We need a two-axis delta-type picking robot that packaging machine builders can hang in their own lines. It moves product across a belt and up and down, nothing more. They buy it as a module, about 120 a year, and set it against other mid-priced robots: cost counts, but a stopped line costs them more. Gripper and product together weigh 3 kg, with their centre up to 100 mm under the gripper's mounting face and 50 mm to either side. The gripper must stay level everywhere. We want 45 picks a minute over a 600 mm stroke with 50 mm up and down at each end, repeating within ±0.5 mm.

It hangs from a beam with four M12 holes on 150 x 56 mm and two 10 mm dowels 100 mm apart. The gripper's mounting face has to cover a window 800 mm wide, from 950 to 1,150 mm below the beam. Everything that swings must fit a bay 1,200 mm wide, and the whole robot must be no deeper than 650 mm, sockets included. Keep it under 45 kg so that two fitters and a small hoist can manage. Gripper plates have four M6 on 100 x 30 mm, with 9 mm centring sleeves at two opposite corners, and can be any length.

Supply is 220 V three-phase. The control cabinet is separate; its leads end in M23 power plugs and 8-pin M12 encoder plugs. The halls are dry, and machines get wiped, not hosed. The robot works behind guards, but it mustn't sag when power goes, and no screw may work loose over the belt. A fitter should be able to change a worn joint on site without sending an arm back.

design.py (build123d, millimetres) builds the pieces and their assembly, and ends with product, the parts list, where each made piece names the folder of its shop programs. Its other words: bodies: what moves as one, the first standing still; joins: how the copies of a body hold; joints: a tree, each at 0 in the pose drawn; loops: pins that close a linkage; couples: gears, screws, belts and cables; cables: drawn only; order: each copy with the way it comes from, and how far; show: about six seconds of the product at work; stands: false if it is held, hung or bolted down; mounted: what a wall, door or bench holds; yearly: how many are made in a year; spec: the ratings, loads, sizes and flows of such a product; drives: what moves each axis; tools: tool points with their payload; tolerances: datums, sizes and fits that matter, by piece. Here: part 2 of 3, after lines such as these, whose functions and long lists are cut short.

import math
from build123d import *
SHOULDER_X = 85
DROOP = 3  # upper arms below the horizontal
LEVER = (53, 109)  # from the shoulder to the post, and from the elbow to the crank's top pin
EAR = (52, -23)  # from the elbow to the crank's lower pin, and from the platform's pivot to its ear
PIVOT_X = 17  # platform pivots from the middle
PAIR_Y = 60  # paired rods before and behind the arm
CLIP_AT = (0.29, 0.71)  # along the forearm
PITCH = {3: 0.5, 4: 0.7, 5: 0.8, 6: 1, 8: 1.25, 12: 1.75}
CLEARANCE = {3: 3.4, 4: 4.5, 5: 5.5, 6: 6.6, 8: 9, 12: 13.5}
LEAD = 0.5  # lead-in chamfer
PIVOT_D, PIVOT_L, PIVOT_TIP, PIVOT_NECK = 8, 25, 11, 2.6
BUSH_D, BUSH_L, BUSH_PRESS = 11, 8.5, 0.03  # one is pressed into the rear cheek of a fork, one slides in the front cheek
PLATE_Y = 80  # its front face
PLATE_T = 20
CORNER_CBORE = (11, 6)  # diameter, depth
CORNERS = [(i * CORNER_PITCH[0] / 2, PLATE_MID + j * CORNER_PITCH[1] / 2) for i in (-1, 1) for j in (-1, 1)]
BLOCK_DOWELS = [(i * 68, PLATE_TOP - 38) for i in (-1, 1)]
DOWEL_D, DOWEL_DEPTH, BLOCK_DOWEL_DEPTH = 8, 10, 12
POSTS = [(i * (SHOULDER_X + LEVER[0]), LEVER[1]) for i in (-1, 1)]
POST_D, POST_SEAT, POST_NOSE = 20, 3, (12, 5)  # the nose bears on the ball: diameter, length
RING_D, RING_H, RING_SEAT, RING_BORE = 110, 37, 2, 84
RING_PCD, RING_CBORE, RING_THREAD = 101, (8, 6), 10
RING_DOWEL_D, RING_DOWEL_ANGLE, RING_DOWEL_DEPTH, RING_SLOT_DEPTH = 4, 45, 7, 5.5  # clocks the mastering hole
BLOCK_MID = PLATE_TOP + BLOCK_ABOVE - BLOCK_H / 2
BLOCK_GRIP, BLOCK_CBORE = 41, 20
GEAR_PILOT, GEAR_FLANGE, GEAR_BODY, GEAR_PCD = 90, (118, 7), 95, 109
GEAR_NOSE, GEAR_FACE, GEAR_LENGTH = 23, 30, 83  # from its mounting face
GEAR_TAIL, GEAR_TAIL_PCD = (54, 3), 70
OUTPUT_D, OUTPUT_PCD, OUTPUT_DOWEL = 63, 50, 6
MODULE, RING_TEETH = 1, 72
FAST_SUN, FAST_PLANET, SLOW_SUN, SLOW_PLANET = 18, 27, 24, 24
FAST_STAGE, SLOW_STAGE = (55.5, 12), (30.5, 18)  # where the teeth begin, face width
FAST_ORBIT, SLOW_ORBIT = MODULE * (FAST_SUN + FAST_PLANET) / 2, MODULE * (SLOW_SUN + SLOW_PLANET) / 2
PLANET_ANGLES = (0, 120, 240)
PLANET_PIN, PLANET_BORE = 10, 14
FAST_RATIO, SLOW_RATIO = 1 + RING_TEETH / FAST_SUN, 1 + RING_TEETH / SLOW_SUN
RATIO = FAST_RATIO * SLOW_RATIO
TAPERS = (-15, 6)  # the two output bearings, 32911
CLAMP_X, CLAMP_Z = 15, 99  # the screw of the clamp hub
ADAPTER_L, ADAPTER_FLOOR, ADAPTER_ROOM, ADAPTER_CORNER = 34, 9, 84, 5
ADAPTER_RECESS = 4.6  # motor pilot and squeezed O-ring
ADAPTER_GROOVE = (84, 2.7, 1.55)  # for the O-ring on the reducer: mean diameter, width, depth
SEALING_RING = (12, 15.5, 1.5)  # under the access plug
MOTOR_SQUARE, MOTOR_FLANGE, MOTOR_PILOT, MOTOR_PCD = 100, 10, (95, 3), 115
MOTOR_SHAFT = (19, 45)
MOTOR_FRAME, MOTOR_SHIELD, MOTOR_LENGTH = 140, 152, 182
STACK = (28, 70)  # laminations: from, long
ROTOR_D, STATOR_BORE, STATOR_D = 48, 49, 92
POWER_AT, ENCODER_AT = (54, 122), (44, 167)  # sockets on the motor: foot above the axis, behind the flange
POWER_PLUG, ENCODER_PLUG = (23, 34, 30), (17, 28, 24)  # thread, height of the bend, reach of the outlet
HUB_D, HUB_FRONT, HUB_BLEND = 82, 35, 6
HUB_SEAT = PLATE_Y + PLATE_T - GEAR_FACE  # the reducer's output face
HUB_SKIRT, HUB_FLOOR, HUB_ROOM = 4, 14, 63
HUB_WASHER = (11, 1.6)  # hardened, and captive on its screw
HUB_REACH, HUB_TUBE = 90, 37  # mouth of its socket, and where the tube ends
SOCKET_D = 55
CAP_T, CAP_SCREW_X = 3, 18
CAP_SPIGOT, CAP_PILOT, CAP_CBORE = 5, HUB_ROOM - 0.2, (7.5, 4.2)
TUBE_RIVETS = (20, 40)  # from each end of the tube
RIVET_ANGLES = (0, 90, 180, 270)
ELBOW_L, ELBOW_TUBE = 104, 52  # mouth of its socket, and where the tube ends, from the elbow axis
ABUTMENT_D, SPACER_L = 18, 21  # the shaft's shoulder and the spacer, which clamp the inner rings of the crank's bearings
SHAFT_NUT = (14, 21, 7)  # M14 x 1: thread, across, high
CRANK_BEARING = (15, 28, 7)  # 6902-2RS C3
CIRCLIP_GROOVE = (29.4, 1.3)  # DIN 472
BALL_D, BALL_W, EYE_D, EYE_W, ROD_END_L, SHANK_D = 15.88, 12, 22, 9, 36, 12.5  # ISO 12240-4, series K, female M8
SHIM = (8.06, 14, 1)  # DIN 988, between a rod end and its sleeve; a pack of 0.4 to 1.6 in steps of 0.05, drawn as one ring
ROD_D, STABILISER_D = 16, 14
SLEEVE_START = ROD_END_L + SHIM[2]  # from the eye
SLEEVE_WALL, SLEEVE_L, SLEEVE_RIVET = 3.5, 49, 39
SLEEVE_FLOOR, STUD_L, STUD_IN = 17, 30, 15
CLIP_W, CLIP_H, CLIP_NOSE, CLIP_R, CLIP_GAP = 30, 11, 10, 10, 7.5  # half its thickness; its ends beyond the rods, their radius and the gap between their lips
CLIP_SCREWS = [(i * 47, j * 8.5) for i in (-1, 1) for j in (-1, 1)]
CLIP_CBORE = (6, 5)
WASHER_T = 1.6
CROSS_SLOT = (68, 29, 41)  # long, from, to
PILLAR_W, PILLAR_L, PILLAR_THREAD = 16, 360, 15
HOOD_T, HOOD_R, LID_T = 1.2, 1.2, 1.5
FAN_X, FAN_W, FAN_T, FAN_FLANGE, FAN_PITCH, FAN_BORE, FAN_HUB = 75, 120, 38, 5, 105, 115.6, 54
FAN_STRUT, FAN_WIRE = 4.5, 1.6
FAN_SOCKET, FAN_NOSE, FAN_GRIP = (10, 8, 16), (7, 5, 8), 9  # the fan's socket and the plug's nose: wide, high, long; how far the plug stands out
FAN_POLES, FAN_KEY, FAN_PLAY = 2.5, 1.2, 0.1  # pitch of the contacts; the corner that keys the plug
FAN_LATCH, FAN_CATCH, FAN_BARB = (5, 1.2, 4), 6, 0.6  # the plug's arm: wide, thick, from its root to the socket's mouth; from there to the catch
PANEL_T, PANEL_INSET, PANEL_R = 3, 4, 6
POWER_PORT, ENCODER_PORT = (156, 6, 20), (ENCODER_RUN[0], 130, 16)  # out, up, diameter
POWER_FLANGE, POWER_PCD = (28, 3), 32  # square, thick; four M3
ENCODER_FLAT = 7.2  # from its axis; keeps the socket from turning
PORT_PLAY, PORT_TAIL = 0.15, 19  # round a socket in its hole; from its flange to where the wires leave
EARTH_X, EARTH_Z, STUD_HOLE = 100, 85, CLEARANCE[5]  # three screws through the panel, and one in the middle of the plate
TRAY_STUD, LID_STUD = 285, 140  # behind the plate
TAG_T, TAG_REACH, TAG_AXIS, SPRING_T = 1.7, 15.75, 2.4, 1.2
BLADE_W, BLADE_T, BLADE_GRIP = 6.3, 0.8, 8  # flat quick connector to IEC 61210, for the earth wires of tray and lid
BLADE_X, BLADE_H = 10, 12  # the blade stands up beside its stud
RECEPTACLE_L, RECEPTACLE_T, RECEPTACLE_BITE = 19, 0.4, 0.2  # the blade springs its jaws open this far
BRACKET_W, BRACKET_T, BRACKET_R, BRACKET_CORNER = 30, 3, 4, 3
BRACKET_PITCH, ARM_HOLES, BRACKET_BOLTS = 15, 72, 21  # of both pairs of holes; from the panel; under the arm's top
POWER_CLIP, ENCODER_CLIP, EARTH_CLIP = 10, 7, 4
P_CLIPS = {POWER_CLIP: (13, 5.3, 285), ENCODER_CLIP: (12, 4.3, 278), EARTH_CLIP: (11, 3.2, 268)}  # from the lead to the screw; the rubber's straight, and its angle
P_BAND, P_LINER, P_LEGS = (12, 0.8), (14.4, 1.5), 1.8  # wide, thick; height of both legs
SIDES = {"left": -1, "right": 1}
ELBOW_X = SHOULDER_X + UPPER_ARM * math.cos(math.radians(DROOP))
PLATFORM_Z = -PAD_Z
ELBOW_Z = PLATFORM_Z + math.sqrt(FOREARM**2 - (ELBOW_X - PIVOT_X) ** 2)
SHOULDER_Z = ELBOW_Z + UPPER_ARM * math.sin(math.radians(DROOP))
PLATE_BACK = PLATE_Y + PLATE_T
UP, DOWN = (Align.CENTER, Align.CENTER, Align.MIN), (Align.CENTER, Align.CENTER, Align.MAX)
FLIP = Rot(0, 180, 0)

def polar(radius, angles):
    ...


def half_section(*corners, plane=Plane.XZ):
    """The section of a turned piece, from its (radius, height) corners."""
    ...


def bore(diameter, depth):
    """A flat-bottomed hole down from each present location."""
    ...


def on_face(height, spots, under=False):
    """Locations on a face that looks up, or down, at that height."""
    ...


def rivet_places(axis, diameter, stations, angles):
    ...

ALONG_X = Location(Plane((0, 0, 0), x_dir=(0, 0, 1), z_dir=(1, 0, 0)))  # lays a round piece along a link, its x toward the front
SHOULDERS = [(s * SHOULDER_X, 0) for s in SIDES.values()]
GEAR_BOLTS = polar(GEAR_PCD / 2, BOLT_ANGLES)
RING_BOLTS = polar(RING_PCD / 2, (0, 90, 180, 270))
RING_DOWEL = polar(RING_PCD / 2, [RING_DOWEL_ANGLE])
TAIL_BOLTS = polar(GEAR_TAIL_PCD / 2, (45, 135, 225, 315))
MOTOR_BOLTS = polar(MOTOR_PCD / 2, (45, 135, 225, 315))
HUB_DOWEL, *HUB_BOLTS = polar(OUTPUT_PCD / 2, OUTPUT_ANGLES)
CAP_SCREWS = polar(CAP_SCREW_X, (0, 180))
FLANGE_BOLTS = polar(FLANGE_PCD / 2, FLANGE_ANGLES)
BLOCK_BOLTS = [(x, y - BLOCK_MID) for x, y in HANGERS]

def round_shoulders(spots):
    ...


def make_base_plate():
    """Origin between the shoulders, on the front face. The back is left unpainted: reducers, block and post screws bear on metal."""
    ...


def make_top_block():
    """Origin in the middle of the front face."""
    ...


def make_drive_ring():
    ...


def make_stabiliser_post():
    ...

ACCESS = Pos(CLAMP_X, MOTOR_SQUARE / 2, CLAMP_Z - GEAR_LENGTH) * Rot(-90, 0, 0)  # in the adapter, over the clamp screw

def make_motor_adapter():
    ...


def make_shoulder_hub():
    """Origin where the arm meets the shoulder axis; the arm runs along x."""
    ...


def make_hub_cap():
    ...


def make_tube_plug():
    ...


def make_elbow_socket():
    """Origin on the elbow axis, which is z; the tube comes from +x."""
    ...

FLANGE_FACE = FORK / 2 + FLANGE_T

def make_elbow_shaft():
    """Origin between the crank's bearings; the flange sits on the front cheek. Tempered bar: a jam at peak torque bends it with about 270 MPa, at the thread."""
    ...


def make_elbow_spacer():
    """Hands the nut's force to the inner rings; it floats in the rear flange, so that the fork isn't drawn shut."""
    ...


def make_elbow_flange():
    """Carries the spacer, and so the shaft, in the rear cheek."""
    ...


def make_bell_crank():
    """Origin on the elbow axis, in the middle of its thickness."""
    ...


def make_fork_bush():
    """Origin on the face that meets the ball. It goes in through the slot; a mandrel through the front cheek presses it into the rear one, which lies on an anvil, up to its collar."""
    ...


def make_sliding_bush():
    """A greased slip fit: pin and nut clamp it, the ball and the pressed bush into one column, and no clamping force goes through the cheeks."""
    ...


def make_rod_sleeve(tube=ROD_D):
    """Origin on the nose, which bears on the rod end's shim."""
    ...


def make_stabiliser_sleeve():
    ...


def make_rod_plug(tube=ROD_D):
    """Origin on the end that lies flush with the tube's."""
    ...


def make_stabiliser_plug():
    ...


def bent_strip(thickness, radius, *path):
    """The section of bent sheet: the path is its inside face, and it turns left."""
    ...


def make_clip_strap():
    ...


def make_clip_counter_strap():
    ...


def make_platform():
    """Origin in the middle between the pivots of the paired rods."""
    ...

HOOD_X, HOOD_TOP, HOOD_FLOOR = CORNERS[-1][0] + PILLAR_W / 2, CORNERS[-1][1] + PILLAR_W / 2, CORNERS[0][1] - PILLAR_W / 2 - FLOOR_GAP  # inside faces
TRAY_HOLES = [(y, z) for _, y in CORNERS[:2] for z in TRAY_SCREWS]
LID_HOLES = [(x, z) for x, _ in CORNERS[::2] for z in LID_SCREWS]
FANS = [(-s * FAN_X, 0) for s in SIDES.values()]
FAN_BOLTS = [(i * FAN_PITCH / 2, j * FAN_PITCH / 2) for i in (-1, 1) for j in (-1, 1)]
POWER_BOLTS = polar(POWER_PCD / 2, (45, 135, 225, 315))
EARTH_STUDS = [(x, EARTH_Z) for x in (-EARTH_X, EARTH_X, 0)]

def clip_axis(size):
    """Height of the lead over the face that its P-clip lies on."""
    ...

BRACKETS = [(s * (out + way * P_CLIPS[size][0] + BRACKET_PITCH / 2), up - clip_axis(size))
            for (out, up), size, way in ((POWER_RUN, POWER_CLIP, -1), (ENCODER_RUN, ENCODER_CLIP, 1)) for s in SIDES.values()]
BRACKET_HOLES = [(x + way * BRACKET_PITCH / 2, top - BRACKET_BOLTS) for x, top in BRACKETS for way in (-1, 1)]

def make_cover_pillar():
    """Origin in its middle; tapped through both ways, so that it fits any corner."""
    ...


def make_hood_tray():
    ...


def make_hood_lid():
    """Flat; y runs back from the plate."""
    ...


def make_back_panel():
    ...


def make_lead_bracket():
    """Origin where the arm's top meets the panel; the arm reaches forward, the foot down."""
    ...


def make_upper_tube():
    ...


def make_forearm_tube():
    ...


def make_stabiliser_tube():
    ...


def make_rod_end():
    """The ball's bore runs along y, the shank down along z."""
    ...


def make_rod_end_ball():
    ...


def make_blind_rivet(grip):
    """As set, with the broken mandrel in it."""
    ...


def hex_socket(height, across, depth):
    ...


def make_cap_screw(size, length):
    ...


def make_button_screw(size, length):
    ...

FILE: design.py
def make_hub_screw():
    """Origin under its captive washer."""
    wide, thick = HUB_WASHER
    with BuildPart() as screw:
        with Locations((0, 0, thick)):
            add(make_cap_screw(6, 25))
        Cylinder(wide / 2, thick, align=UP)
    return screw.part


def make_shoulder_screw():
    """Origin on the shoulder's end."""
    head, high = 13, 5.5
    with BuildPart() as screw:
        with Locations((0, 0, PIVOT_L)):
            Cylinder(head / 2, high, align=UP)
            Cylinder(0.47 * PIVOT_D, 2, align=DOWN)
        chamfer(screw.edges().group_by(Axis.Z)[-1], 0.04 * head)
        hex_socket(PIVOT_L + high, 4, 3.3)
        Cylinder(PIVOT_D / 2, PIVOT_L - 2, align=UP)
        chamfer(screw.edges().group_by(Axis.Z)[0], 0.03 * PIVOT_D)
        Cylinder(4.58 / 2, PIVOT_NECK, align=DOWN)
        with Locations((0, 0, -PIVOT_TIP)):
            Cylinder(3, PIVOT_TIP - PIVOT_NECK, align=UP)
        chamfer(screw.edges().group_by(Axis.Z)[0], 0.6)
    return screw.part


def make_access_plug():
    with BuildPart() as plug:
        revolve(half_section((0, -12), (4.95, -12), (6, -10.95), (6, -2.25), (4.8, -2.25), (4.8, 0), (8.5, 0), (8.5, 2.5), (8, 3), (0, 3)), Axis.Z)
        hex_socket(3, 6, 7)
    return plug.part


def make_stud():
    with BuildPart() as stud:
        Cylinder(4, STUD_L, align=DOWN)
        chamfer(stud.edges().filter_by(GeomType.CIRCLE), 0.6)
    return stud.part


def make_nut(size, across, height, collar=0.0):
    with BuildPart() as nut:
        revolve(half_section((size / 2, 0), (across / 2, 0), (0.58 * across, 0.1 * size), (0.58 * across, height - 0.1 * size), (across / 2, height),
                             (size / 2, height)), Axis.Z)
        with BuildSketch():
            RegularPolygon(across / 2, 6, major_radius=False)
        extrude(amount=height, mode=Mode.INTERSECT)
        if collar:
            revolve(half_section((size / 2, height), (0.47 * across, height), (0.4 * across, height + collar), (size / 2, height + collar)), Axis.Z)
    return nut.part


def make_flange_nut():
    with BuildPart() as nut:
        add(make_nut(6, 10, 6))
        revolve(half_section((3, 0), (7.1, 0), (7.1, 1.1), (5, 2), (3, 2)), Axis.Z)
    return nut.part


def make_ring(inside, outside, height, start=0.0):
    """A washer, a bearing's ring or a spacer."""
    with BuildPart() as ring:
        with Locations((0, 0, start)):
            Cylinder(outside / 2, height, align=UP)
            Cylinder(inside / 2, height, align=UP, mode=Mode.SUBTRACT)
    return ring.part


def make_bearing_inner(inside, outside, width):
    return make_ring(inside, inside + 0.32 * (outside - inside), width)


def make_bearing_outer(inside, outside, width):
    """The outer ring with balls and seals."""
    seal, ring = inside / 2 + 0.16 * (outside - inside) + 0.04, outside / 2 - 0.16 * (outside - inside)
    with BuildPart() as outer:
        revolve(half_section((seal, 0.3), (ring, 0.3), (ring, 0), (outside / 2, 0), (outside / 2, width), (ring, width), (ring, width - 0.3), (seal, width - 0.3)), Axis.Z)
    return outer.part


def make_dowel(diameter, length):
    with BuildPart() as dowel:
        Cylinder(diameter / 2, length, align=UP)
        chamfer(dowel.edges().filter_by(GeomType.CIRCLE), diameter / 10)
    return dowel.part


def make_circlip():
    lugs = polar(12.2, (68, 112))
    with BuildPart() as clip:
        with BuildSketch():
            Circle(CIRCLIP_GROOVE[0] / 2)
            with Locations((0, 0.5)):
                Circle(12.3, mode=Mode.SUBTRACT)
            with Locations(*lugs):
                Circle(2.3)
                Circle(1, mode=Mode.SUBTRACT)
            Rectangle(5, CIRCLIP_GROOVE[0], align=(Align.CENTER, Align.MIN), mode=Mode.SUBTRACT)
        extrude(amount=1.2)
    return clip.part


def make_spring_washer():
    """Pressed flat."""
    with BuildPart() as washer:
        add(make_ring(5.1, 9.2, SPRING_T))
        with Locations(Pos(4.6, 0, SPRING_T / 2) * Rot(30, 0, 0)):
            Box(4.6, 0.3, 4 * SPRING_T, mode=Mode.SUBTRACT)
    return washer.part


def make_o_ring(mean):
    with BuildPart() as ring:
        Torus(mean / 2, 1)
    return ring.part


# ---------------------------------------------------------------- bought: the reducer; z runs back from its mounting face


def gear_outline(teeth, addendum=1.0, dedendum=1.25, backlash=0.12, phase=0.0):
    """Involute teeth of 20 degrees; at phase 0 a tooth points along x."""
    pitch = MODULE * teeth / 2
    base, root, tip = pitch * math.cos(math.radians(20)), pitch - dedendum * MODULE, pitch + addendum * MODULE
    involute = lambda r: math.tan(a := math.acos(min(base / r, 1))) - a
    half = lambda r: math.degrees((math.pi * MODULE / 2 - backlash) / (2 * pitch) + involute(pitch) - involute(r))
    start = max(root, base)
    radii = [*([root] if root < base else []), start, (2 * start + tip) / 3, (start + 2 * tip) / 3, tip]
    flanks = [*[(r, -half(r)) for r in radii], *[(r, half(r)) for r in reversed(radii)]]
    with BuildSketch() as outline:
        Polygon(*[polar(r, [a + 360 * (k + phase) / teeth])[0] for k in range(teeth) for r, a in flanks], align=None)
    return outline.sketch


def make_reducer_case():
    nose, flange, body, tail = GEAR_PILOT / 2, GEAR_FLANGE[0] / 2, GEAR_BODY / 2, GEAR_TAIL[0] / 2
    end = GEAR_LENGTH + GEAR_TAIL[1]
    with BuildPart() as case:
        revolve(half_section((40, -GEAR_NOSE), (nose - LEAD, -GEAR_NOSE), (nose, LEAD - GEAR_NOSE), (nose, 0), (flange, 0), (flange, GEAR_FLANGE[1]),
                             (body, GEAR_FLANGE[1]), (body, GEAR_LENGTH), (tail, GEAR_LENGTH), (tail, end - LEAD), (tail - LEAD, end), (23.5, end), (23.5, 71),
                             (20, 71), (20, 69), (42, 69), (42, 30), (40, 30), (40, TAPERS[1]), (37, TAPERS[1]), (37, TAPERS[0] + 17), (40, TAPERS[0] + 17)), Axis.Z)
        with on_face(GEAR_FLANGE[1], GEAR_BOLTS):
            bore(CLEARANCE[5], GEAR_FLANGE[1])
        with on_face(GEAR_LENGTH, TAIL_BOLTS):
            bore(6, 12)  # M6
    return case.part


def make_reducer_ring_gear():
    with BuildPart() as ring:
        with Locations((0, 0, 30)):
            Cylinder(42, 39, align=UP)
        extrude(gear_outline(RING_TEETH, 1.25, 0.8, -0.12, 0.5), GEAR_LENGTH, dir=(0, 0, 1), mode=Mode.SUBTRACT)
    return ring.part


def make_reducer_output():
    """Output flange and carrier of the slow stage."""
    start, width = SLOW_STAGE
    with BuildPart() as output:
        revolve(half_section((15.75, -GEAR_FACE), (OUTPUT_D / 2 - LEAD, -GEAR_FACE), (OUTPUT_D / 2, LEAD - GEAR_FACE), (OUTPUT_D / 2, TAPERS[0]), (27.5, TAPERS[0]),
                             (27.5, TAPERS[1] + 17), (32, TAPERS[1] + 17), (32, start - 0.5), (18, start - 0.5), (18, -12), (0, -12), (0, -24), (15.75, -24)), Axis.Z)
        with on_face(start - 0.5, polar(SLOW_ORBIT, PLANET_ANGLES)):
            Cylinder(PLANET_PIN / 2, width + 0.5, align=UP)
        with on_face(-GEAR_FACE, [(-x, y) for x, y in HUB_BOLTS], under=True):
            bore(6, 12)  # M6
        with on_face(-GEAR_FACE, [(-HUB_DOWEL[0], HUB_DOWEL[1])], under=True):
            bore(OUTPUT_DOWEL, 7)
    return output.part


def make_reducer_carrier():
    """Carrier of the fast stage, with the sun of the slow one."""
    with BuildPart() as carrier:
        extrude(Pos(0, 0, SLOW_STAGE[0]) * gear_outline(SLOW_SUN), SLOW_STAGE[1] + 0.5, dir=(0, 0, 1))
        with Locations((0, 0, sum(SLOW_STAGE) + 0.5)):
            Cylinder(30, FAST_STAGE[0] - sum(SLOW_STAGE) - 1, align=UP)
        with on_face(FAST_STAGE[0] - 0.5, polar(FAST_ORBIT, PLANET_ANGLES)):
            Cylinder(PLANET_PIN / 2, FAST_STAGE[1] + 0.5, align=UP)
    return carrier.part


def make_planet(teeth, width):
    with BuildPart() as planet:
        extrude(gear_outline(teeth, phase=0.5), width, dir=(0, 0, 1))
        Cylinder(PLANET_BORE / 2 + 0.02, width, align=UP, mode=Mode.SUBTRACT)
    return planet.part


def make_reducer_input():
    """Sun of the fast stage, with the slit hub that grips the motor shaft."""
    shaft, floor = MOTOR_SHAFT[0] / 2, GEAR_LENGTH + ADAPTER_L - MOTOR_SHAFT[1] - 1
    with BuildPart() as hub:
        revolve(half_section((0, 68), (12.5, 68), (12.5, 83), (15.5, 83), (15.5, 88), (22, 88), (22, 108), (shaft + LEAD, 108), (shaft, 108 - LEAD), (shaft, floor), (0, floor)), Axis.Z)
        extrude(Pos(0, 0, FAST_STAGE[0]) * gear_outline(FAST_SUN, phase=0.5), 68 - FAST_STAGE[0], dir=(0, 0, 1))
        with Locations((0, 0, 89)):
            Box(25, 2, 20, align=(Align.MIN, Align.CENTER, Align.MIN), mode=Mode.SUBTRACT)
            Box(25, 50, 1.5, align=(Align.MIN, Align.CENTER, Align.MIN), mode=Mode.SUBTRACT)
        with Locations(Pos(CLAMP_X, 26, CLAMP_Z) * Rot(-90, 0, 0)):
            bore(10.5, 20)
            bore(CLEARANCE[6], 26)
            bore(6, 50)  # M6
    return hub.part


def make_taper_cup():
    with BuildPart() as cup:
        revolve(half_section((38, 3), (40, 3), (40, 17), (35, 17)), Axis.Z)
    return cup.part


def make_taper_cone():
    """Inner ring with its rollers."""
    with BuildPart() as cone:
        revolve(half_section((27.5, 0), (33, 0), (33, 2.5), (37.96, 3), (35.17, 16), (30, 15.2), (30, 17), (27.5, 17)), Axis.Z)
    return cone.part


def make_output_seal():
    lip = OUTPUT_D / 2
    with BuildPart() as seal:
        revolve(half_section((lip + 1.5, 0), (40, 0), (40, 7), (38, 7), (38, 2), (lip + 2.5, 2), (lip + 2.5, 6.5), (lip + 1.5, 6.5), (lip, 5), (lip + 1.5, 2)), Axis.Z)
    return seal.part


# ---------------------------------------------------------------- bought: the servo motor; z runs back from its flange


def motor_socket(at, plug):
    """A keyed round socket on top of the motor."""
    foot = Pos(0, at[0], at[1]) * Rot(-90, 0, 0)
    with Locations(foot):
        Box(plug[0] + 3, plug[0] + 3, 7, align=DOWN)
        Cylinder(plug[0] / 2, 14, align=UP)
    with Locations(foot * Pos(0, 0, 14)):
        bore(plug[0] - 4, 9)
        with Locations((0, plug[0] / 2 - 2)):
            Box(2, 2, 9, align=DOWN, mode=Mode.SUBTRACT)


def make_motor_frame():
    with BuildPart() as frame:
        with BuildSketch():
            RectangleRounded(MOTOR_SQUARE, MOTOR_SQUARE, ADAPTER_CORNER)
            with Locations(*MOTOR_BOLTS):
                Circle(CLEARANCE[8] / 2, mode=Mode.SUBTRACT)
        extrude(amount=MOTOR_FLANGE)
        with BuildSketch():
            RegularPolygon(MOTOR_SQUARE / 2, 8, major_radius=False, rotation=22.5)
        extrude(amount=MOTOR_FRAME)
        Cylinder(MOTOR_PILOT[0] / 2, MOTOR_PILOT[1], align=DOWN)
        motor_socket(POWER_AT, POWER_PLUG)
        with Locations((0, 0, MOTOR_FRAME)):
            bore(STATOR_D, MOTOR_FRAME - 16)
            bore(47, MOTOR_FRAME - 2)
            bore(30, MOTOR_FRAME + MOTOR_PILOT[1])
    return frame.part


def make_motor_shield():
    with BuildPart() as shield:
        with BuildSketch(Plane.XY.offset(MOTOR_FRAME)):
            RegularPolygon(MOTOR_SQUARE / 2, 8, major_radius=False, rotation=22.5)
        extrude(amount=MOTOR_SHIELD - MOTOR_FRAME)
        with Locations(Pos(0, 0, MOTOR_FRAME) * FLIP):
            bore(35, 11)
            bore(29, MOTOR_SHIELD - MOTOR_FRAME)
    return shield.part


def stator_slots():
    with BuildSketch() as slots:
        with PolarLocations(STATOR_BORE / 2 + 9, 12):
            Trapezoid(12, 14, 78, rotation=90)
    return slots.sketch


def make_motor_stator():
    with BuildPart() as stator:
        with BuildSketch(Plane.XY.offset(STACK[0])):
            Circle(STATOR_D / 2)
            Circle(STATOR_BORE / 2, mode=Mode.SUBTRACT)
            add(stator_slots(), mode=Mode.SUBTRACT)
        extrude(amount=STACK[1])
    return stator.part


def make_motor_winding():
    with BuildPart() as winding:
        extrude(Pos(0, 0, STACK[0]) * stator_slots(), STACK[1], dir=(0, 0, 1))
        for start in (STACK[0] - 9, sum(STACK)):
            revolve(half_section((26, start), (42, start), (42, start + 9), (26, start + 9)), Axis.Z)
    return winding.part


def make_motor_rotor():
    shaft, reach = MOTOR_SHAFT[0] / 2, MOTOR_SHAFT[1]
    with BuildPart() as rotor:
        revolve(half_section((0, -reach), (shaft - LEAD, -reach), (shaft, LEAD - reach), (shaft, -3), (10, -3), (10, 16), (13, 16), (13, STACK[0]), (ROTOR_D / 2, STACK[0]),
                             (ROTOR_D / 2, sum(STACK)), (10, sum(STACK)), (10, MOTOR_FRAME), (7.5, MOTOR_FRAME), (7.5, MOTOR_SHIELD), (4.5, MOTOR_SHIELD),
                             (4.5, MOTOR_SHIELD + 12), (0, MOTOR_SHIELD + 12)), Axis.Z)
    return rotor.part


def make_brake_body():
    """Friction plate, armature and coil body, with the room for the disc between the first two."""
    with BuildPart() as brake:
        revolve(half_section((20, 110), (44, 110), (44, MOTOR_FRAME), (18, MOTOR_FRAME), (18, 122.2), (38, 122.2), (38, 122), (20, 122), (20, 118.1), (38, 118.1),
                             (38, 112.9), (20, 112.9)), Axis.Z)
    return brake.part


def make_brake_disc():
    with BuildPart() as disc:
        revolve(half_section((10, 110), (15, 110), (15, 113), (36, 113), (36, 118), (15, 118), (15, 122), (10, 122)), Axis.Z)
    return disc.part


def make_encoder_head():
    """Base, reading head and board."""
    z = MOTOR_SHIELD
    with BuildPart() as head:
        revolve(half_section((16, z), (26, z), (26, z + 16.6), (0, z + 16.6), (0, z + 15), (23, z + 15), (23, z + 4), (16, z + 4)), Axis.Z)
        with Locations((0, 15, z + 15)):
            Box(8, 6, 4, align=DOWN)
        with Locations((0, 0, z + 16.6)):
            Box(12, 12, 1.5, align=UP)
    return head.part


def make_encoder_disc():
    z = MOTOR_SHIELD
    with BuildPart() as disc:
        revolve(half_section((4.5, z), (8, z), (8, z + 9), (19, z + 9), (19, z + 10), (4.5, z + 10)), Axis.Z)
    return disc.part


def make_encoder_cover():
    with BuildPart() as cover:
        with Locations((0, 0, MOTOR_SHIELD)):
            Cylinder(40, MOTOR_LENGTH - MOTOR_SHIELD, align=UP)
        fillet(cover.edges().group_by(Axis.Z)[-1], 3)
        motor_socket(ENCODER_AT, ENCODER_PLUG)
        with Locations(Pos(0, 0, MOTOR_SHIELD) * FLIP):
            bore(74, MOTOR_LENGTH - MOTOR_SHIELD - 3)
    return cover.part


# ---------------------------------------------------------------- bought: plugs and sockets


def make_angled_plug(thread, bend, reach):
    """Origin at the foot of its socket; the cable leaves along x."""
    with BuildPart() as plug:
        with Locations((0, 0, 2)):
            Cylinder(thread / 2 + 2.5, 16, align=UP)
            Cylinder(thread / 2 - 0.5, bend + thread / 2 - 2, align=UP)
        fillet(plug.edges().group_by(Axis.Z)[-1], 3)
        with Locations(Pos(0, 0, bend) * ALONG_X):
            Cylinder(thread / 2 - 3.5, reach, align=UP)
        with Locations(FLIP):
            bore(thread, 14)
    return plug.part


def make_power_socket():
    """Its flange sits on the panel's outside, z = 0. The robot has the pins, sunk in a keyed shell, onto which the cabinet's plug screws."""
    (square, thick), shell, neck = POWER_FLANGE, POWER_PLUG[0] / 2, POWER_PORT[2] / 2
    with BuildPart() as socket:
        with BuildSketch():
            RectangleRounded(square, square, 2.5)
            with Locations(*POWER_BOLTS):
                Circle(1.6, mode=Mode.SUBTRACT)
        extrude(amount=thick)
        revolve(half_section((0, -PORT_TAIL), (neck, -PORT_TAIL), (neck, thick), (neck, 8), (shell, 9), (shell, 20), (shell - 1, 21), (0, 21)), Axis.Z)
        with Locations((0, 0, 21)):
            bore(18, 14)
            with Locations((0, 9)):
                Box(2, 2, 14, align=DOWN)
        for diameter, angles in ((2, (180, 240, 300, 360)), (1, (45, 75, 105, 135))):
            with on_face(7, polar(5.5, angles)):
                Cylinder(diameter / 2, 9, align=UP)
    return socket.part


SIGNAL_PINS = [(-1.206, 2.472), (-2.684, 0.599), (-2.141, -1.725), (0.014, -2.75), (2.159, -1.704), (2.678, 0.625), (1.181, 2.484), (0, 0)]  # M12, coding A


def make_signal_shell():
    with BuildPart() as shell:
        revolve(half_section((6, -15), (8, -15), (8, 0), (10, 0), (10, 3.6), (9.6, 4), (6, 4)), Axis.Z)
        with Locations((0, -ENCODER_FLAT, 0)):
            Box(16, 2, 15, align=(Align.CENTER, Align.MAX, Align.MAX), mode=Mode.SUBTRACT)
    return shell.part


def make_signal_insert():
    with BuildPart() as insert:
        revolve(half_section((0, -15), (5.97, -15), (5.97, -5), (4.2, -5), (4.2, 3.5), (0, 3.5)), Axis.Z)
        with Locations((0, 4.2, 4)):
            Box(0.9, 0.7, 9, align=DOWN, mode=Mode.SUBTRACT)
        with on_face(4, SIGNAL_PINS):
            bore(1.26, 19)
    return insert.part


def make_signal_contacts():
    with BuildPart() as contacts:
        with on_face(-19, SIGNAL_PINS):
            Cylinder(0.6, 22.2, align=UP)
        with on_face(3.2, SIGNAL_PINS):
            bore(0.84, 9)
        with on_face(-19, SIGNAL_PINS, under=True):
            bore(0.84, 3.2)
    return contacts.part


def make_panel_nut(thread, across):
    with BuildPart() as nut:
        with BuildSketch(Plane.XY.offset(-5)):
            RegularPolygon(across / 2, 6, major_radius=False)
            Circle(thread / 2 + 0.04, mode=Mode.SUBTRACT)
        extrude(amount=3)
    return nut.part


def make_earth_tag():
    """A copper tube, pressed flat at one end; the wire leaves along x."""
    palm, barrel = 8.5, TAG_REACH - 7
    with BuildPart() as tag:
        with BuildSketch():
            Circle(palm / 2)
            with Locations((palm / 4, 0)):
                Rectangle(palm / 2 + 0.2, palm)
            Circle(2.65, mode=Mode.SUBTRACT)
        extrude(amount=TAG_T)
        with BuildSketch(Plane.YZ.offset(palm / 2)), Locations((0, TAG_T / 2)):
            RectangleRounded(palm, TAG_T, 0.2 * TAG_T)
        with BuildSketch(Plane.YZ.offset(barrel)), Locations((0, TAG_AXIS)):
            RectangleRounded(2 * TAG_AXIS, 2 * TAG_AXIS, TAG_AXIS - 0.02)
        loft()
        with BuildSketch(Plane.YZ.offset(barrel)), Locations((0, TAG_AXIS)):
            Circle(TAG_AXIS)
        extrude(amount=TAG_REACH - barrel)
        with Locations(Pos(TAG_REACH, 0, TAG_AXIS) * ALONG_X):
            bore(3.1, TAG_REACH - barrel)
        with Locations((barrel + 1.3, 0, 2 * TAG_AXIS)):
            bore(1.6, TAG_AXIS)
    return tag.part


def make_earth_blade():
    """A ring for the stud, and a blade that stands up at +x."""
    with BuildPart() as blade:
        extrude(Plane.XZ * bent_strip(BLADE_T, BLADE_T, (0, BLADE_T), (BLADE_X - BLADE_T / 2, BLADE_T), (BLADE_X - BLADE_T / 2, BLADE_H)), BLADE_W / 2, both=True)
        chamfer(blade.edges().filter_by(Axis.X).group_by(Axis.Z)[-1], 1)
        Cylinder(5, BLADE_T, align=UP)
        Cylinder(2.65, BLADE_T, align=UP, mode=Mode.SUBTRACT)
    return blade.part


def make_earth_receptacle():
    """Origin at its mouth; two rolled edges of spring strip press the blade onto the floor, and the wire leaves the crimp barrel along z."""
    lip, crown, wide, gap, barrel = (BLADE_T - RECEPTACLE_BITE) / 2, 2, BLADE_W + 0.6, 1.2, 7
    floor = -lip
    with BuildPart() as receptacle:
        with BuildSketch():
            with Locations(((floor + crown) / 2, 0)):
                RectangleRounded(crown - floor + 2 * RECEPTACLE_T, wide + 2 * RECEPTACLE_T, 0.3 + RECEPTACLE_T)
                RectangleRounded(crown - floor, wide, 0.3, mode=Mode.SUBTRACT)
            with Locations((lip, 0)):
                Rectangle(crown - lip, gap + 2 * RECEPTACLE_T, align=(Align.MIN, Align.CENTER))
                Rectangle(RECEPTACLE_T, BLADE_W - RECEPTACLE_T, align=(Align.MIN, Align.CENTER))
                Rectangle(2 * crown, gap, align=(Align.MIN, Align.CENTER), mode=Mode.SUBTRACT)
        extrude(amount=BLADE_GRIP)
        with Locations((floor - RECEPTACLE_T / 2, 0)):
            Box(RECEPTACLE_T, 3.6, RECEPTACLE_L - barrel + 1, align=UP)
        with Locations((0, 0, RECEPTACLE_L)):
            Cylinder(3.1 / 2 + RECEPTACLE_T, barrel, align=DOWN)
            bore(3.1, barrel)
    return receptacle.part


def make_p_clip_band(size):
    """Drawn closed: the lead runs along y over x = 0, and the screw is at +x."""
    (wide, thick), screw = P_BAND, P_CLIPS[size][0]
    axis, upper, bend, end = clip_axis(size), P_LEGS - thick / 2, 1.5 + thick / 2, screw + wide / 2
    loop = axis - thick / 2
    fall = math.degrees(math.asin((axis - upper - bend) / (loop + bend)))
    knee = (loop + bend) * math.cos(math.radians(fall))
    with BuildPart() as band:
        with BuildLine(Plane.XZ) as path:
            Line((end, thick / 2), (0, thick / 2))
            CenterArc((0, axis), loop, -90, -270 - fall)
            CenterArc((knee, upper + bend), bend, 180 - fall, 90 + fall)
            Line((knee, upper), (end, upper))
        with BuildSketch(Plane((end, 0, thick / 2), x_dir=(0, 1, 0), z_dir=(-1, 0, 0))):
            Rectangle(wide, thick)
        sweep(path=path.line)
        with Locations((screw, 0, P_LEGS)):
            bore(5.3, P_LEGS)
        fillet(band.edges().filter_by(Axis.Z).group_by(Axis.X)[-1], 0.4 * wide)
    return band.part


def make_p_clip_liner(size):
    """A rubber channel that grips the band's edges; the screw presses its lips flat on the bracket."""
    (wide, thick), (over, rubber), (_, straight, angle) = P_BAND, P_LINER, P_CLIPS[size]
    with BuildPart() as liner:
        with BuildSketch(Plane.YZ) as channel:
            with Locations((0, rubber / 2)):
                Rectangle(over, rubber + 2 * thick)
            with Locations((0, thick / 2)):
                Rectangle(wide + 0.1, thick + 0.1, mode=Mode.SUBTRACT)
            with Locations((0, -0.5)):
                Rectangle(wide - 4, 1.2, mode=Mode.SUBTRACT)
        extrude(amount=straight)
        revolve(channel.sketch, Axis((0, 0, clip_axis(size)), (0, 1, 0)), angle)
        split(bisect_by=Plane.XY)
    return liner.part


# ---------------------------------------------------------------- bought: the fans; the air leaves at z = 0, toward -z


def make_fan_frame():
    with BuildPart() as frame:
        with BuildSketch(Plane.XY, Plane.XY.offset(FAN_T - FAN_FLANGE)):
            RectangleRounded(FAN_W, FAN_W, 6)
        extrude(amount=FAN_FLANGE)
        Cylinder(FAN_W / 2 - 0.2, FAN_T, align=UP)
        Cylinder(FAN_BORE / 2, FAN_T, align=UP, mode=Mode.SUBTRACT)
        Cylinder(FAN_HUB / 2, FAN_STRUT, align=UP)
        with PolarLocations(0, 2, angular_range=180):
            Box(FAN_BORE + 2, FAN_STRUT, FAN_STRUT, align=UP)
        with on_face(FAN_T, FAN_BOLTS):
            bore(4.3, FAN_T)
        with Locations((0, -(FAN_W + FAN_HUB) / 2, 0)):
            Box(2 * FAN_WIRE + 0.1, FAN_W, FAN_WIRE, align=UP, mode=Mode.SUBTRACT)  # channel of the leads
    return frame.part


def make_fan_rotor():
    low, high, tip = FAN_STRUT + 0.4, FAN_T - 0.5, FAN_BORE / 2 - 1.5
    with BuildPart() as blade:
        for radius, lean in ((FAN_HUB / 2 - 0.6, 48), (tip + 2, 28)):
            half = 0.46 * (high - low) / math.sin(math.radians(lean))
            with BuildSketch(Plane((radius, 0, (low + high) / 2), (0, *polar(1, [lean])[0]), (1, 0, 0))):
                with BuildLine():
                    for thick in (0, 1.3):
                        ThreePointArc((-half, 0), (0, 0.14 * half + thick), (half, 0))
                make_face()
        loft()
        with Locations((0, 0, low)):
            Cylinder(tip, high - low, align=UP, mode=Mode.INTERSECT)
    with BuildPart() as rotor:
        with Locations((0, 0, low)):
            Cylinder(FAN_HUB / 2, high - low, align=UP)
        fillet(rotor.edges().group_by(Axis.Z)[-1], 2)
        with PolarLocations(0, 5):
            add(blade.part)
    return rotor.part


def make_fan_leads():
    with BuildPart() as leads:
        with BuildSketch(Plane.XZ.offset(FAN_HUB / 2)), Locations((0, FAN_WIRE / 2)), GridLocations(FAN_WIRE, 0, 2, 1):
            Circle(FAN_WIRE / 2 - 0.02)
        extrude(amount=(FAN_W - FAN_HUB) / 2)
    return leads.part


def keyed_nose(play):
    """The section of the fan's plug, with one corner cut off."""
    with BuildSketch() as nose:
        Rectangle(FAN_NOSE[0] + 2 * play, FAN_NOSE[1] + 2 * play)
        chamfer(nose.vertices().group_by(Axis.Y)[-1].sort_by(Axis.X)[-1], FAN_KEY)
    return nose.sketch


def make_fan_socket():
    """On the fan's side, where its leads end; origin in its mouth, which looks toward -z."""
    wide, high, long = FAN_SOCKET
    with BuildPart() as socket:
        Box(wide, high, long, align=UP)
        extrude(keyed_nose(FAN_PLAY), FAN_NOSE[2] + FAN_PLAY, dir=(0, 0, 1), mode=Mode.SUBTRACT)
        with Locations((0, 0, FAN_NOSE[2] + FAN_PLAY)), GridLocations(FAN_POLES, 0, 2, 1):
            Cylinder(0.4, 6, align=DOWN)
        with Locations((0, -high / 2, FAN_CATCH)):
            Box(wide, 2 * (FAN_BARB + FAN_PLAY), 2, align=UP, mode=Mode.SUBTRACT)
    return socket.part


def make_fan_plug():
    """Placed as its socket is; a fingernail lifts the tip of its latch."""
    (wide, high, _), (arm, thick, root) = FAN_SOCKET, FAN_LATCH
    under, catch = -high / 2 - FAN_PLAY, FAN_CATCH + FAN_PLAY
    with BuildPart() as plug:
        Box(wide, high - 1, FAN_GRIP, align=DOWN)
        extrude(keyed_nose(0), FAN_NOSE[2], dir=(0, 0, 1))
        chamfer(plug.edges().group_by(Axis.Z)[-1], LEAD)
        with BuildSketch(Plane.YZ):
            with BuildLine():
                Polyline((0, -root - 2), (0, -root), (under, -root), (under, catch), (FAN_BARB - high / 2, catch), (under, catch + 1.5), (under, catch + 4),
                         (under - thick, catch + 4), (under - thick, -root - 2), close=True)
            make_face()
        extrude(amount=arm / 2, both=True)
        with Locations((0, 0, FAN_NOSE[2])), GridLocations(FAN_POLES, 0, 2, 1):
            bore(0.8, FAN_NOSE[2])
    return plug.part


# ---------------------------------------------------------------- places


def spot(x, z, y=0.0, offset_by=(0, 0), side=1):
    return Vector(side * (x + offset_by[0]), y, z + offset_by[1])


def facing_front(origin, heading=(1, 0, 0)):
    return Location(Plane(origin, x_dir=heading, z_dir=(0, -1, 0)))


def facing_back(origin, heading=(-1, 0, 0)):
    return Location(Plane(origin, x_dir=heading, z_dir=(0, 1, 0)))


def at_spots(place, spots, height, under=False):
    return [place * Pos(x, y, height) * (FLIP if under else Pos()) for x, y in spots]


shoulder = [spot(SHOULDER_X, SHOULDER_Z, side=s) for s in SIDES.values()]
elbow = [spot(ELBOW_X, ELBOW_Z, side=s) for s in SIDES.values()]
wrist = [spot(PIVOT_X, PLATFORM_Z, side=s) for s in SIDES.values()]

post_pin = [spot(SHOULDER_X, SHOULDER_Z, 0, LEVER, s) for s in SIDES.values()]
top_pin = [spot(ELBOW_X, ELBOW_Z, 0, LEVER, s) for s in SIDES.values()]
low_pin = [spot(ELBOW_X, ELBOW_Z, 0, EAR, s) for s in SIDES.values()]
ear_pin = [spot(PIVOT_X, PLATFORM_Z, 0, EAR, s) for s in SIDES.values()]
FRONT, BEHIND = Vector(0, -PAIR_Y, 0), Vector(0, PAIR_Y, 0)

# Each side has four rods, in this order: stabiliser, front rod, rear rod, outer rod.
rods = [ends for k in (0, 1) for ends in ((post_pin[k], top_pin[k]), (elbow[k] + FRONT, wrist[k] + FRONT), (elbow[k] + BEHIND, wrist[k] + BEHIND), (low_pin[k], ear_pin[k]))]
rod_ends = [facing_front(a, b - a) for ends in rods for a, b in (ends, ends[::-1])]
sleeves = [end * ALONG_X * Pos(0, 0, SLEEVE_START) for end in rod_ends]
tube_sizes = 2 * (2 * [STABILISER_D] + 6 * [ROD_D])  # at each sleeve
rod_tubes = [sleeve * Pos(0, 0, SLEEVE_FLOOR) for sleeve in sleeves[::2]]
clips = [Location(Plane(e + (w - e) * share, x_dir=(0, 1, 0), z_dir=(w - e).cross(Vector(0, s, 0)))) for e, w, s in zip(elbow, wrist, SIDES.values()) for share in CLIP_AT]

plate_place = facing_front((0, PLATE_Y, SHOULDER_Z))
block_place = facing_front((0, PLATE_BACK, SHOULDER_Z + BLOCK_MID))
cover_place = facing_back((0, PLATE_BACK, SHOULDER_Z))
panel_place = cover_place * Pos(0, 0, PILLAR_L)
lid_place = Pos(0, PLATE_BACK, SHOULDER_Z + HOOD_TOP)
hood_screws = [*[cover_place * Pos(s * (HOOD_X + HOOD_T), y, z) * Rot(0, s * 90, 0) for s in (-1, 1) for y, z in TRAY_HOLES], *at_spots(lid_place, LID_HOLES, LID_T)]
rings = at_spots(plate_place, SHOULDERS, -RING_SEAT)
cases = [facing_back(p + Vector(0, PLATE_BACK, 0)) for p in shoulder]
gears = [facing_back(p + Vector(0, PLATE_BACK, 0), p - e) for p, e in zip(shoulder, elbow)]  # turned with the arm
ring_turns = [s * DROOP / (RATIO - 1) for s in SIDES.values()]  # the gear trains stand so that each clamp screw lies under its access hole
ring_gears = [g * Rot(0, 0, turn) for g, turn in zip(gears, ring_turns)]
carriers = [g * Rot(0, 0, turn * (1 - SLOW_RATIO)) for g, turn in zip(gears, ring_turns)]
adapters = [case * Pos(0, 0, GEAR_LENGTH) for case in cases]
motors = [adapter * Pos(0, 0, ADAPTER_L) for adapter in adapters]
slow_planets = [g * Rot(0, 0, a) * Pos(SLOW_ORBIT, 0, SLOW_STAGE[0]) * Rot(0, 0, turn * RING_TEETH / SLOW_PLANET) for g, turn in zip(gears, ring_turns) for a in PLANET_ANGLES]
fast_planets = [c * Rot(0, 0, a) * Pos(FAST_ORBIT, 0, FAST_STAGE[0]) * Rot(0, 0, turn * SLOW_RATIO * RING_TEETH / FAST_PLANET) for c, turn in zip(carriers, ring_turns) for a in PLANET_ANGLES]
tapers = [place for g in gears for place in (g * Pos(0, 0, TAPERS[0]), g * Pos(0, 0, TAPERS[1] + 17) * FLIP)]
hubs = [facing_front(p, e - p) for p, e in zip(shoulder, elbow)]
forks = [facing_front(e, p - e) for p, e in zip(shoulder, elbow)]
tube_ends = [place for hub, fork in zip(hubs, forks) for place in (hub * ALONG_X * Pos(0, 0, HUB_TUBE), fork * ALONG_X * Pos(0, 0, ELBOW_TUBE))]
rear_flanges = [fork * Rot(180, 0, 0) for fork in forks]
cranks = [facing_back(elbow[0]), facing_front(elbow[1])]
crank_bearings = [crank * Pos(0, 0, z) for crank in cranks for z in (-CRANK_BEARING[2], 0)]
fork_pins = [facing_front(p) for k in (0, 1) for p in (top_pin[k], low_pin[k], ear_pin[k])]
post_pivots = [facing_front(p) for p in post_pin]
elbow_pivots = [place for e in elbow for place in (facing_front(e + FRONT), facing_back(e + BEHIND))]
deck_pivots = [place for w in wrist for place in (facing_front(w + FRONT), facing_back(w + BEHIND))]
SHANK_ALONG_X = Location(Plane((0, 0, 0), x_dir=(0, 1, 0), z_dir=(-1, 0, 0)))
ON_BALL, ON_WASHER, ON_BUSH = (Pos(0, 0, BALL_W / 2 + more) for more in (0, WASHER_T, BUSH_L))
BY_HEAD = Pos(0, 0, -PIVOT_L)
fans = at_spots(panel_place, FANS, -FAN_T)
fan_frames = [fan * Rot(0, 0, -90 * s) for fan, s in zip(fans, SIDES.values())]  # each with its socket outward, beside the power socket
fan_sockets = [frame * Pos(0, -(FAN_W + FAN_SOCKET[1]) / 2) for frame in fan_frames]
power_plugs = [m * Pos(0, *POWER_AT) * Rot(-90, 0, 90 + 90 * s) for m, s in zip(motors, SIDES.values())]
encoder_plugs = [m * Pos(0, *ENCODER_AT) * Rot(-90, 0, 90 - 90 * s) for m, s in zip(motors, SIDES.values())]
power_ports = [panel_place * Pos(-s * POWER_PORT[0], POWER_PORT[1], PANEL_T) for s in SIDES.values()]
encoder_ports = [panel_place * Pos(-s * ENCODER_PORT[0], ENCODER_PORT[1], PANEL_T) for s in SIDES.values()]

# Brackets; then the P-clips, each from its screw: the power leads', the encoder leads', and that of the plate's earth wire.
brackets = [Pos(x, PLATE_BACK + PILLAR_L, SHOULDER_Z + top) for x, top in BRACKETS]
clip_screws = [bracket * Pos(-s * BRACKET_PITCH / 2, -ARM_HOLES) for bracket, s in zip(brackets, 2 * [*SIDES.values()])] + [brackets[-1] * Pos(BRACKET_PITCH / 2, -ARM_HOLES)]
clip_sizes = [POWER_CLIP, POWER_CLIP, ENCODER_CLIP, ENCODER_CLIP, EARTH_CLIP]
p_clips = [screw * Rot(0, 0, turn) * Pos(-P_CLIPS[size][0], 0) for screw, size, turn in zip(clip_screws, clip_sizes, (0, 180, 180, 0, 180))]

# Earth points, on the inside of: the panel (left, right, middle), the tray, the lid and the plate; each with its sheet and the directions of its tags, or with none and a blade.
earth_points = [*[(facing_front((x, PLATE_BACK + PILLAR_L, SHOULDER_Z + up)), PANEL_T, angles) for (x, up), angles in zip(EARTH_STUDS, ((180,), (0, 90), ()))],
                (Pos(0, PLATE_BACK + TRAY_STUD, SHOULDER_Z + HOOD_FLOOR), HOOD_T, (90,)), (lid_place * Pos(0, LID_STUD) * FLIP, LID_T, ()),
                (cover_place * Pos(0, EARTH_Z), PLATE_T, (180, 270))]
earth_tags = [place * Pos(0, 0, TAG_T * k) * Rot(0, 0, angle) for place, _, angles in earth_points for k, angle in enumerate(angles)]
earth_blades = [place * Rot(0, 0, 90) for place, _, angles in earth_points if not angles]
earth_receptacles = [blade * Pos(BLADE_X, 0, BLADE_H - BLADE_GRIP) for blade in earth_blades]
earth_studs = [place * Pos(0, 0, -sheet) * FLIP for place, sheet, _ in earth_points[:-1]]
earth_washers = [place * Pos(0, 0, TAG_T * len(angles) or BLADE_T) for place, _, angles in earth_points]


def each(places, piece, shift=Pos()):
    return [place * shift * piece for place in places]


if __name__ == "__main__":
    assembly = Compound(children=[
        block_place * make_top_block(),  # Top block-1
        plate_place * make_base_plate(),  # Base plate-1
        *each(at_spots(plate_place, BLOCK_DOWELS, DOWEL_DEPTH - PLATE_T, True), make_dowel(DOWEL_D, 20)),  # Block dowel
        *each(at_spots(block_place, BLOCK_BOLTS, -BLOCK_GRIP, True), make_cap_screw(12, 60)),  # Block screw
        *each(rings, make_drive_ring()),  # Drive ring
        *each([p for ring in rings for p in at_spots(ring, RING_DOWEL, RING_DOWEL_DEPTH, True)], make_dowel(RING_DOWEL_D, 12)),  # Ring dowel
        *each(at_spots(plate_place, round_shoulders(RING_BOLTS), RING_CBORE[1] - PLATE_T, True), make_cap_screw(4, 20)),  # Ring screw
        *each(at_spots(plate_place, POSTS, -POST_SEAT), make_stabiliser_post()),  # Stabiliser post
        *each(at_spots(plate_place, POSTS, -PLATE_T, True), make_cap_screw(8, 30)),  # Post screw
        *each(cases, make_reducer_case()),  # Reducer case
        *each(ring_gears, make_reducer_ring_gear()),  # Reducer ring gear
        *each(gears, make_reducer_output()),  # Reducer output
        *each(carriers, make_reducer_carrier()),  # Reducer carrier
        *each(cases, make_reducer_input()),  # Reducer input
        *each(slow_planets, make_planet(SLOW_PLANET, SLOW_STAGE[1])),  # Slow planet
        *each(fast_planets, make_planet(FAST_PLANET, FAST_STAGE[1])),  # Fast planet
        *each(slow_planets, make_ring(PLANET_PIN, PLANET_BORE, SLOW_STAGE[1])),  # Slow planet needle bearing
        *each(fast_planets, make_ring(PLANET_PIN, PLANET_BORE, FAST_STAGE[1])),  # Fast planet needle bearing
        *each(tapers, make_taper_cup()),  # Output bearing cup
        *each(tapers, make_taper_cone()),  # Output bearing cone
        *each(cases, make_output_seal(), Pos(0, 0, -GEAR_NOSE)),  # Output lip seal
        *each(cases, make_bearing_outer(25, 47, 12), Pos(0, 0, 71)),  # Input bearing outer ring
        *each(cases, make_bearing_inner(25, 47, 12), Pos(0, 0, 71)),  # Input bearing inner ring
        *each(cases, make_cap_screw(6, 20), Pos(CLAMP_X, 6, CLAMP_Z) * Rot(-90, 0, 0)),  # Clamp screw
        *each([p for case in cases for p in at_spots(case, GEAR_BOLTS, GEAR_FLANGE[1])], make_cap_screw(5, 16)),  # Reducer screw
        *each(adapters, make_motor_adapter()),  # Motor adapter
        *each([p for adapter in adapters for p in at_spots(adapter, TAIL_BOLTS, ADAPTER_FLOOR)], make_cap_screw(6, 20)),  # Adapter screw
        *each(adapters, make_ring(SEALING_RING[0] + 0.2, *SEALING_RING[1:]), ACCESS),  # Sealing ring
        *each(adapters, make_access_plug(), ACCESS * Pos(0, 0, SEALING_RING[2])),  # Access plug
        *each(adapters, make_o_ring(ADAPTER_GROOVE[0]), Pos(0, 0, ADAPTER_GROOVE[2] / 2)),  # Reducer O-ring
        *each(motors, make_o_ring(MOTOR_PILOT[0] - 2), Pos(0, 0, -(ADAPTER_RECESS + MOTOR_PILOT[1]) / 2)),  # Adapter O-ring
        *each(motors, make_motor_frame()),  # Motor frame
        *each(motors, make_motor_shield()),  # Motor end shield
        *each(motors, make_motor_stator()),  # Motor stator
        *each(motors, make_motor_winding()),  # Motor winding
        *each(motors, make_motor_rotor()),  # Motor rotor
        *each(motors, make_bearing_outer(20, 47, 14), Pos(0, 0, 2)),  # Motor front bearing outer ring
        *each(motors, make_bearing_inner(20, 47, 14), Pos(0, 0, 2)),  # Motor front bearing inner ring
        *each(motors, make_bearing_outer(15, 35, 11), Pos(0, 0, MOTOR_FRAME)),  # Motor rear bearing outer ring
        *each(motors, make_bearing_inner(15, 35, 11), Pos(0, 0, MOTOR_FRAME)),  # Motor rear bearing inner ring
        *each(motors, make_brake_body()),  # Brake body
        *each(motors, make_brake_disc()),  # Brake disc
        *each(motors, make_encoder_head()),  # Encoder board
        *each(motors, make_encoder_disc()),  # Encoder disc
        *each(motors, make_encoder_cover()),  # Encoder cover
        *each([p for motor in motors for p in at_spots(motor, MOTOR_BOLTS, MOTOR_FLANGE)], make_cap_screw(8, 25)),  # Motor screw
        *each(hubs, make_shoulder_hub()),  # Shoulder hub
        *each(hubs, make_dowel(OUTPUT_DOWEL, 16), Pos(*HUB_DOWEL, -HUB_SEAT - 7)),  # Hub dowel
        *each([p for hub in hubs for p in at_spots(hub, HUB_BOLTS, HUB_FLOOR - HUB_SEAT)], make_hub_screw()),  # Hub screw
        *each(hubs, make_hub_cap(), Pos(0, 0, HUB_FRONT)),  # Hub cap
        *each([p for hub in hubs for p in at_spots(hub, CAP_SCREWS, HUB_FRONT + CAP_T - CAP_CBORE[1])], make_cap_screw(4, 100)),  # Cap screw
        *each(tube_ends[::2], make_upper_tube()),  # Upper tube
        *each(tube_ends, make_tube_plug()),  # Tube plug
        *each([p for end in tube_ends for p in rivet_places(end, SOCKET_D, TUBE_RIVETS, RIVET_ANGLES)], make_blind_rivet(9.6)),  # Arm rivet
        *each(forks, make_elbow_socket()),  # Elbow socket
        *each(forks, make_elbow_shaft()),  # Elbow shaft
        *each(rear_flanges, make_elbow_flange()),  # Elbow flange
        *each(rear_flanges, make_elbow_spacer(), Pos(0, 0, CRANK_BEARING[2])),  # Elbow spacer
        *each(rear_flanges, make_nut(*SHAFT_NUT), Pos(0, 0, CRANK_BEARING[2] + SPACER_L)),  # Elbow nut
        *each([p for pair in zip(forks, rear_flanges) for flange in pair for p in at_spots(flange, FLANGE_BOLTS, FLANGE_FACE)], make_button_screw(4, 10)),  # Flange screw
        *each(cranks, make_bell_crank()),  # Bell crank
        *each(crank_bearings, make_bearing_outer(*CRANK_BEARING)),  # Crank bearing outer ring
        *each(crank_bearings, make_bearing_inner(*CRANK_BEARING)),  # Crank bearing inner ring
        *each(cranks, make_circlip(), Pos(0, 0, CRANK_BEARING[2] + 0.05)),  # Crank circlip
        *each(rod_tubes[::4], make_stabiliser_tube()),  # Stabiliser tube
        *each([place for k, place in enumerate(rod_tubes) if k % 4], make_forearm_tube()),  # Forearm tube
        *each([place for place, d in zip(sleeves, tube_sizes) if d == STABILISER_D], make_stabiliser_sleeve()),  # Stabiliser sleeve
        *each([place for place, d in zip(sleeves, tube_sizes) if d == ROD_D], make_rod_sleeve()),  # Rod sleeve
        *each([place for place, d in zip(sleeves, tube_sizes) if d == STABILISER_D], make_stabiliser_plug(), Pos(0, 0, SLEEVE_FLOOR)),  # Stabiliser plug
        *each([place for place, d in zip(sleeves, tube_sizes) if d == ROD_D], make_rod_plug(), Pos(0, 0, SLEEVE_FLOOR)),  # Rod plug
        *each([p for place, d in zip(sleeves, tube_sizes) for p in rivet_places(place, d + 2 * SLEEVE_WALL, [SLEEVE_RIVET], [0])], make_blind_rivet(6.85)),  # Rod rivet
        *each(sleeves[::2], make_stud(), Pos(0, 0, STUD_IN)),  # Rod stud
        *each(sleeves[1::2], make_stud(), Pos(0, 0, STUD_IN)),  # Turnbuckle stud
        *each(sleeves, make_ring(*SHIM), Pos(0, 0, -SHIM[2])),  # Rod shim
        *each(rod_ends[::2], make_rod_end(), SHANK_ALONG_X),  # Rod end
        *each(rod_ends[::2], make_rod_end_ball(), SHANK_ALONG_X),  # Rod end ball
        *each(rod_ends[1::2], make_rod_end(), SHANK_ALONG_X),  # Left-hand rod end
        *each(rod_ends[1::2], make_rod_end_ball(), SHANK_ALONG_X),  # Left-hand rod end ball
        *each(clips, make_clip_strap()),  # Clip strap
        *each(clips, make_clip_counter_strap(), FLIP),  # Clip counter strap
        *each([p for clip in clips for p in at_spots(clip, CLIP_SCREWS, CLIP_H - CLIP_CBORE[1])], make_cap_screw(3, 16)),  # Clip screw
        Pos(0, 0, PLATFORM_Z) * make_platform(),  # Platform-1
        *each(post_pivots + elbow_pivots + deck_pivots, make_ring(8.4, 16, WASHER_T), ON_BALL),  # Pivot washer
        *each(post_pivots + elbow_pivots, make_shoulder_screw(), ON_WASHER * BY_HEAD),  # Pivot screw
        *each(deck_pivots, make_shoulder_screw(), ON_WASHER * BY_HEAD),  # Platform pin
        *each(fork_pins, make_fork_bush(), FLIP * ON_BALL),  # Fork bush
        *each(fork_pins, make_sliding_bush(), ON_BALL),  # Sliding bush
        *each(fork_pins, make_shoulder_screw(), ON_BUSH * BY_HEAD),  # Fork pin
        *each(deck_pivots, make_flange_nut(), Pos(0, 0, CROSS_SLOT[2] - PAIR_Y) * FLIP),  # Lock nut
        *each(fork_pins, make_flange_nut(), FLIP * ON_BUSH),  # Lock nut
        *each(at_spots(cover_place, CORNERS, PILLAR_L / 2), make_cover_pillar()),  # Cover pillar
        *each(at_spots(plate_place, CORNERS, -CORNER_CBORE[1]), make_cap_screw(6, 25)),  # Corner screw
        panel_place * make_back_panel(),  # Back panel-1
        *each(at_spots(panel_place, CORNERS, PANEL_T), make_button_screw(6, 16)),  # Panel screw
        cover_place * make_hood_tray(),  # Hood tray-1
        lid_place * make_hood_lid(),  # Hood lid-1
        *each(hood_screws, make_button_screw(5, 12)),  # Hood screw
        *each(power_plugs, make_angled_plug(*POWER_PLUG)),  # Power plug
        *each(encoder_plugs, make_angled_plug(*ENCODER_PLUG)),  # Encoder plug
        *each(power_ports, make_power_socket()),  # Power socket
        *each([p for port in power_ports for p in at_spots(port, POWER_BOLTS, POWER_FLANGE[1])], make_cap_screw(3, 12)),  # Power socket screw
        *each([p for port in power_ports for p in at_spots(port, POWER_BOLTS, -PANEL_T, True)], make_nut(3, 5.5, 2.4, 1.6)),  # Power socket nut
        *each(encoder_ports, make_signal_shell()),  # Encoder socket
        *each(encoder_ports, make_signal_insert()),  # Encoder socket insert
        *each(encoder_ports, make_signal_contacts()),  # Encoder socket contacts
        *each(encoder_ports, make_panel_nut(ENCODER_PORT[2], 19), Pos(0, 0, 2 - PANEL_T)),  # Encoder socket nut
        *each(fan_frames, make_fan_frame()),  # Fan frame
        *each(fan_frames, make_fan_rotor()),  # Fan rotor
        *each(fan_frames, make_fan_leads()),  # Fan leads
        *each(fan_sockets, make_fan_socket()),  # Fan socket
        *each(fan_sockets, make_fan_plug()),  # Fan plug
        *each([p for fan in fans for p in at_spots(fan, FAN_BOLTS, FAN_T + PANEL_T)], make_button_screw(4, 16)),  # Fan screw
        *each([p for fan in fans for p in at_spots(fan, FAN_BOLTS, FAN_T - FAN_FLANGE, True)], make_nut(4, 7, 3.2, 1.8)),  # Fan nut
        *each(brackets, make_lead_bracket()),  # Lead bracket
        *each(at_spots(panel_place, BRACKET_HOLES, PANEL_T), make_button_screw(5, 16)),  # Bracket screw
        *each(at_spots(panel_place, BRACKET_HOLES, -BRACKET_T, True), make_nut(5, 8, 4.7, 1.5)),  # Bracket nut
        *each(p_clips[:2], make_p_clip_band(POWER_CLIP)),  # Power P-clip band
        *each(p_clips[:2], make_p_clip_liner(POWER_CLIP)),  # Power P-clip liner
        *each(p_clips[2:4], make_p_clip_band(ENCODER_CLIP)),  # Encoder P-clip band
        *each(p_clips[2:4], make_p_clip_liner(ENCODER_CLIP)),  # Encoder P-clip liner
        p_clips[4] * make_p_clip_band(EARTH_CLIP),  # Earth P-clip band-1
        p_clips[4] * make_p_clip_liner(EARTH_CLIP),  # Earth P-clip liner-1
        *each(clip_screws, make_button_screw(5, 16), Pos(0, 0, P_LEGS)),  # P-clip screw
        *each(clip_screws, make_nut(5, 8, 4.7, 1.5), Pos(0, 0, -BRACKET_T) * FLIP),  # P-clip nut
        *each(earth_studs[:3], make_button_screw(5, 16)),  # Panel earth stud
        *each(earth_studs[3:], make_button_screw(5, 12)),  # Hood earth stud
        *each(earth_tags, make_earth_tag()),  # Earth tag
        *each(earth_blades, make_earth_blade()),  # Earth blade
        *each(earth_receptacles, make_earth_receptacle()),  # Earth receptacle
        *each(earth_washers, make_spring_washer()),  # Earth washer
        *each(earth_washers[:-1], make_nut(5, 8, 4.7), Pos(0, 0, SPRING_T)),  # Earth nut
        earth_washers[-1] * Pos(0, 0, SPRING_T) * make_cap_screw(5, 12),  # Earth screw-1
    ])


# ---------------------------------------------------------------- product


def copies(name, *numbers):
    return [f"{name}-{n}" for n in numbers]


def share(name, k, count=1):
    """The k-th set of count copies."""
    return copies(name, *range(k * count + 1, (k + 1) * count + 1))


def of_side(k, *names):
    return [f"{name}-{k + 1}" for name in names]


def made(folder, material, finish, **more):
    return {"folder": folder, "material": material, "finish": finish, **more}


def part(unit, material, finish, grams, **more):
    return {"bought": unit, "material": material, "finish": finish, "grams": grams, **more}


def p_clip(name, size, band_grams, liner_grams):
    unit = f"P-clip {size} mm, band 12 wide, rubber-lined steel, M5"
    return {f"{name} P-clip band": part(unit, "zinc steel", "zinc steel", band_grams), f"{name} P-clip liner": part(unit, "rubber", "black rubber", liner_grams, flexible=True)}


def thread(size, start, end, male=False, pitch=None, **more):
    return {"male": male, "d": size, "pitch": pitch or PITCH[size], "from": list(start), "to": list(end), **more}


def fit(at, diameter, size):
    """A bore that sets the linkage's geometry."""
    return {"at": list(at), "d": diameter, "size": size, "position": 0.05}


def spigot(diameter, height, size="js6"):
    return {"at": [0, diameter / 2, height], "size": size}


def put(names, way, travel):
    return {"put": names, "from": list(Vector(way).normalized()), "travel": travel}


def through_slot(bushes, side):
    """A collared bush comes into its fork from the outer side, and is pressed backward."""
    return {"put": bushes, "path": [[0, -(BALL_W + BUSH_L) / 2, 0], [side * 30, 0, 0]]}


def axis_of(place):
    return place.z_axis.direction
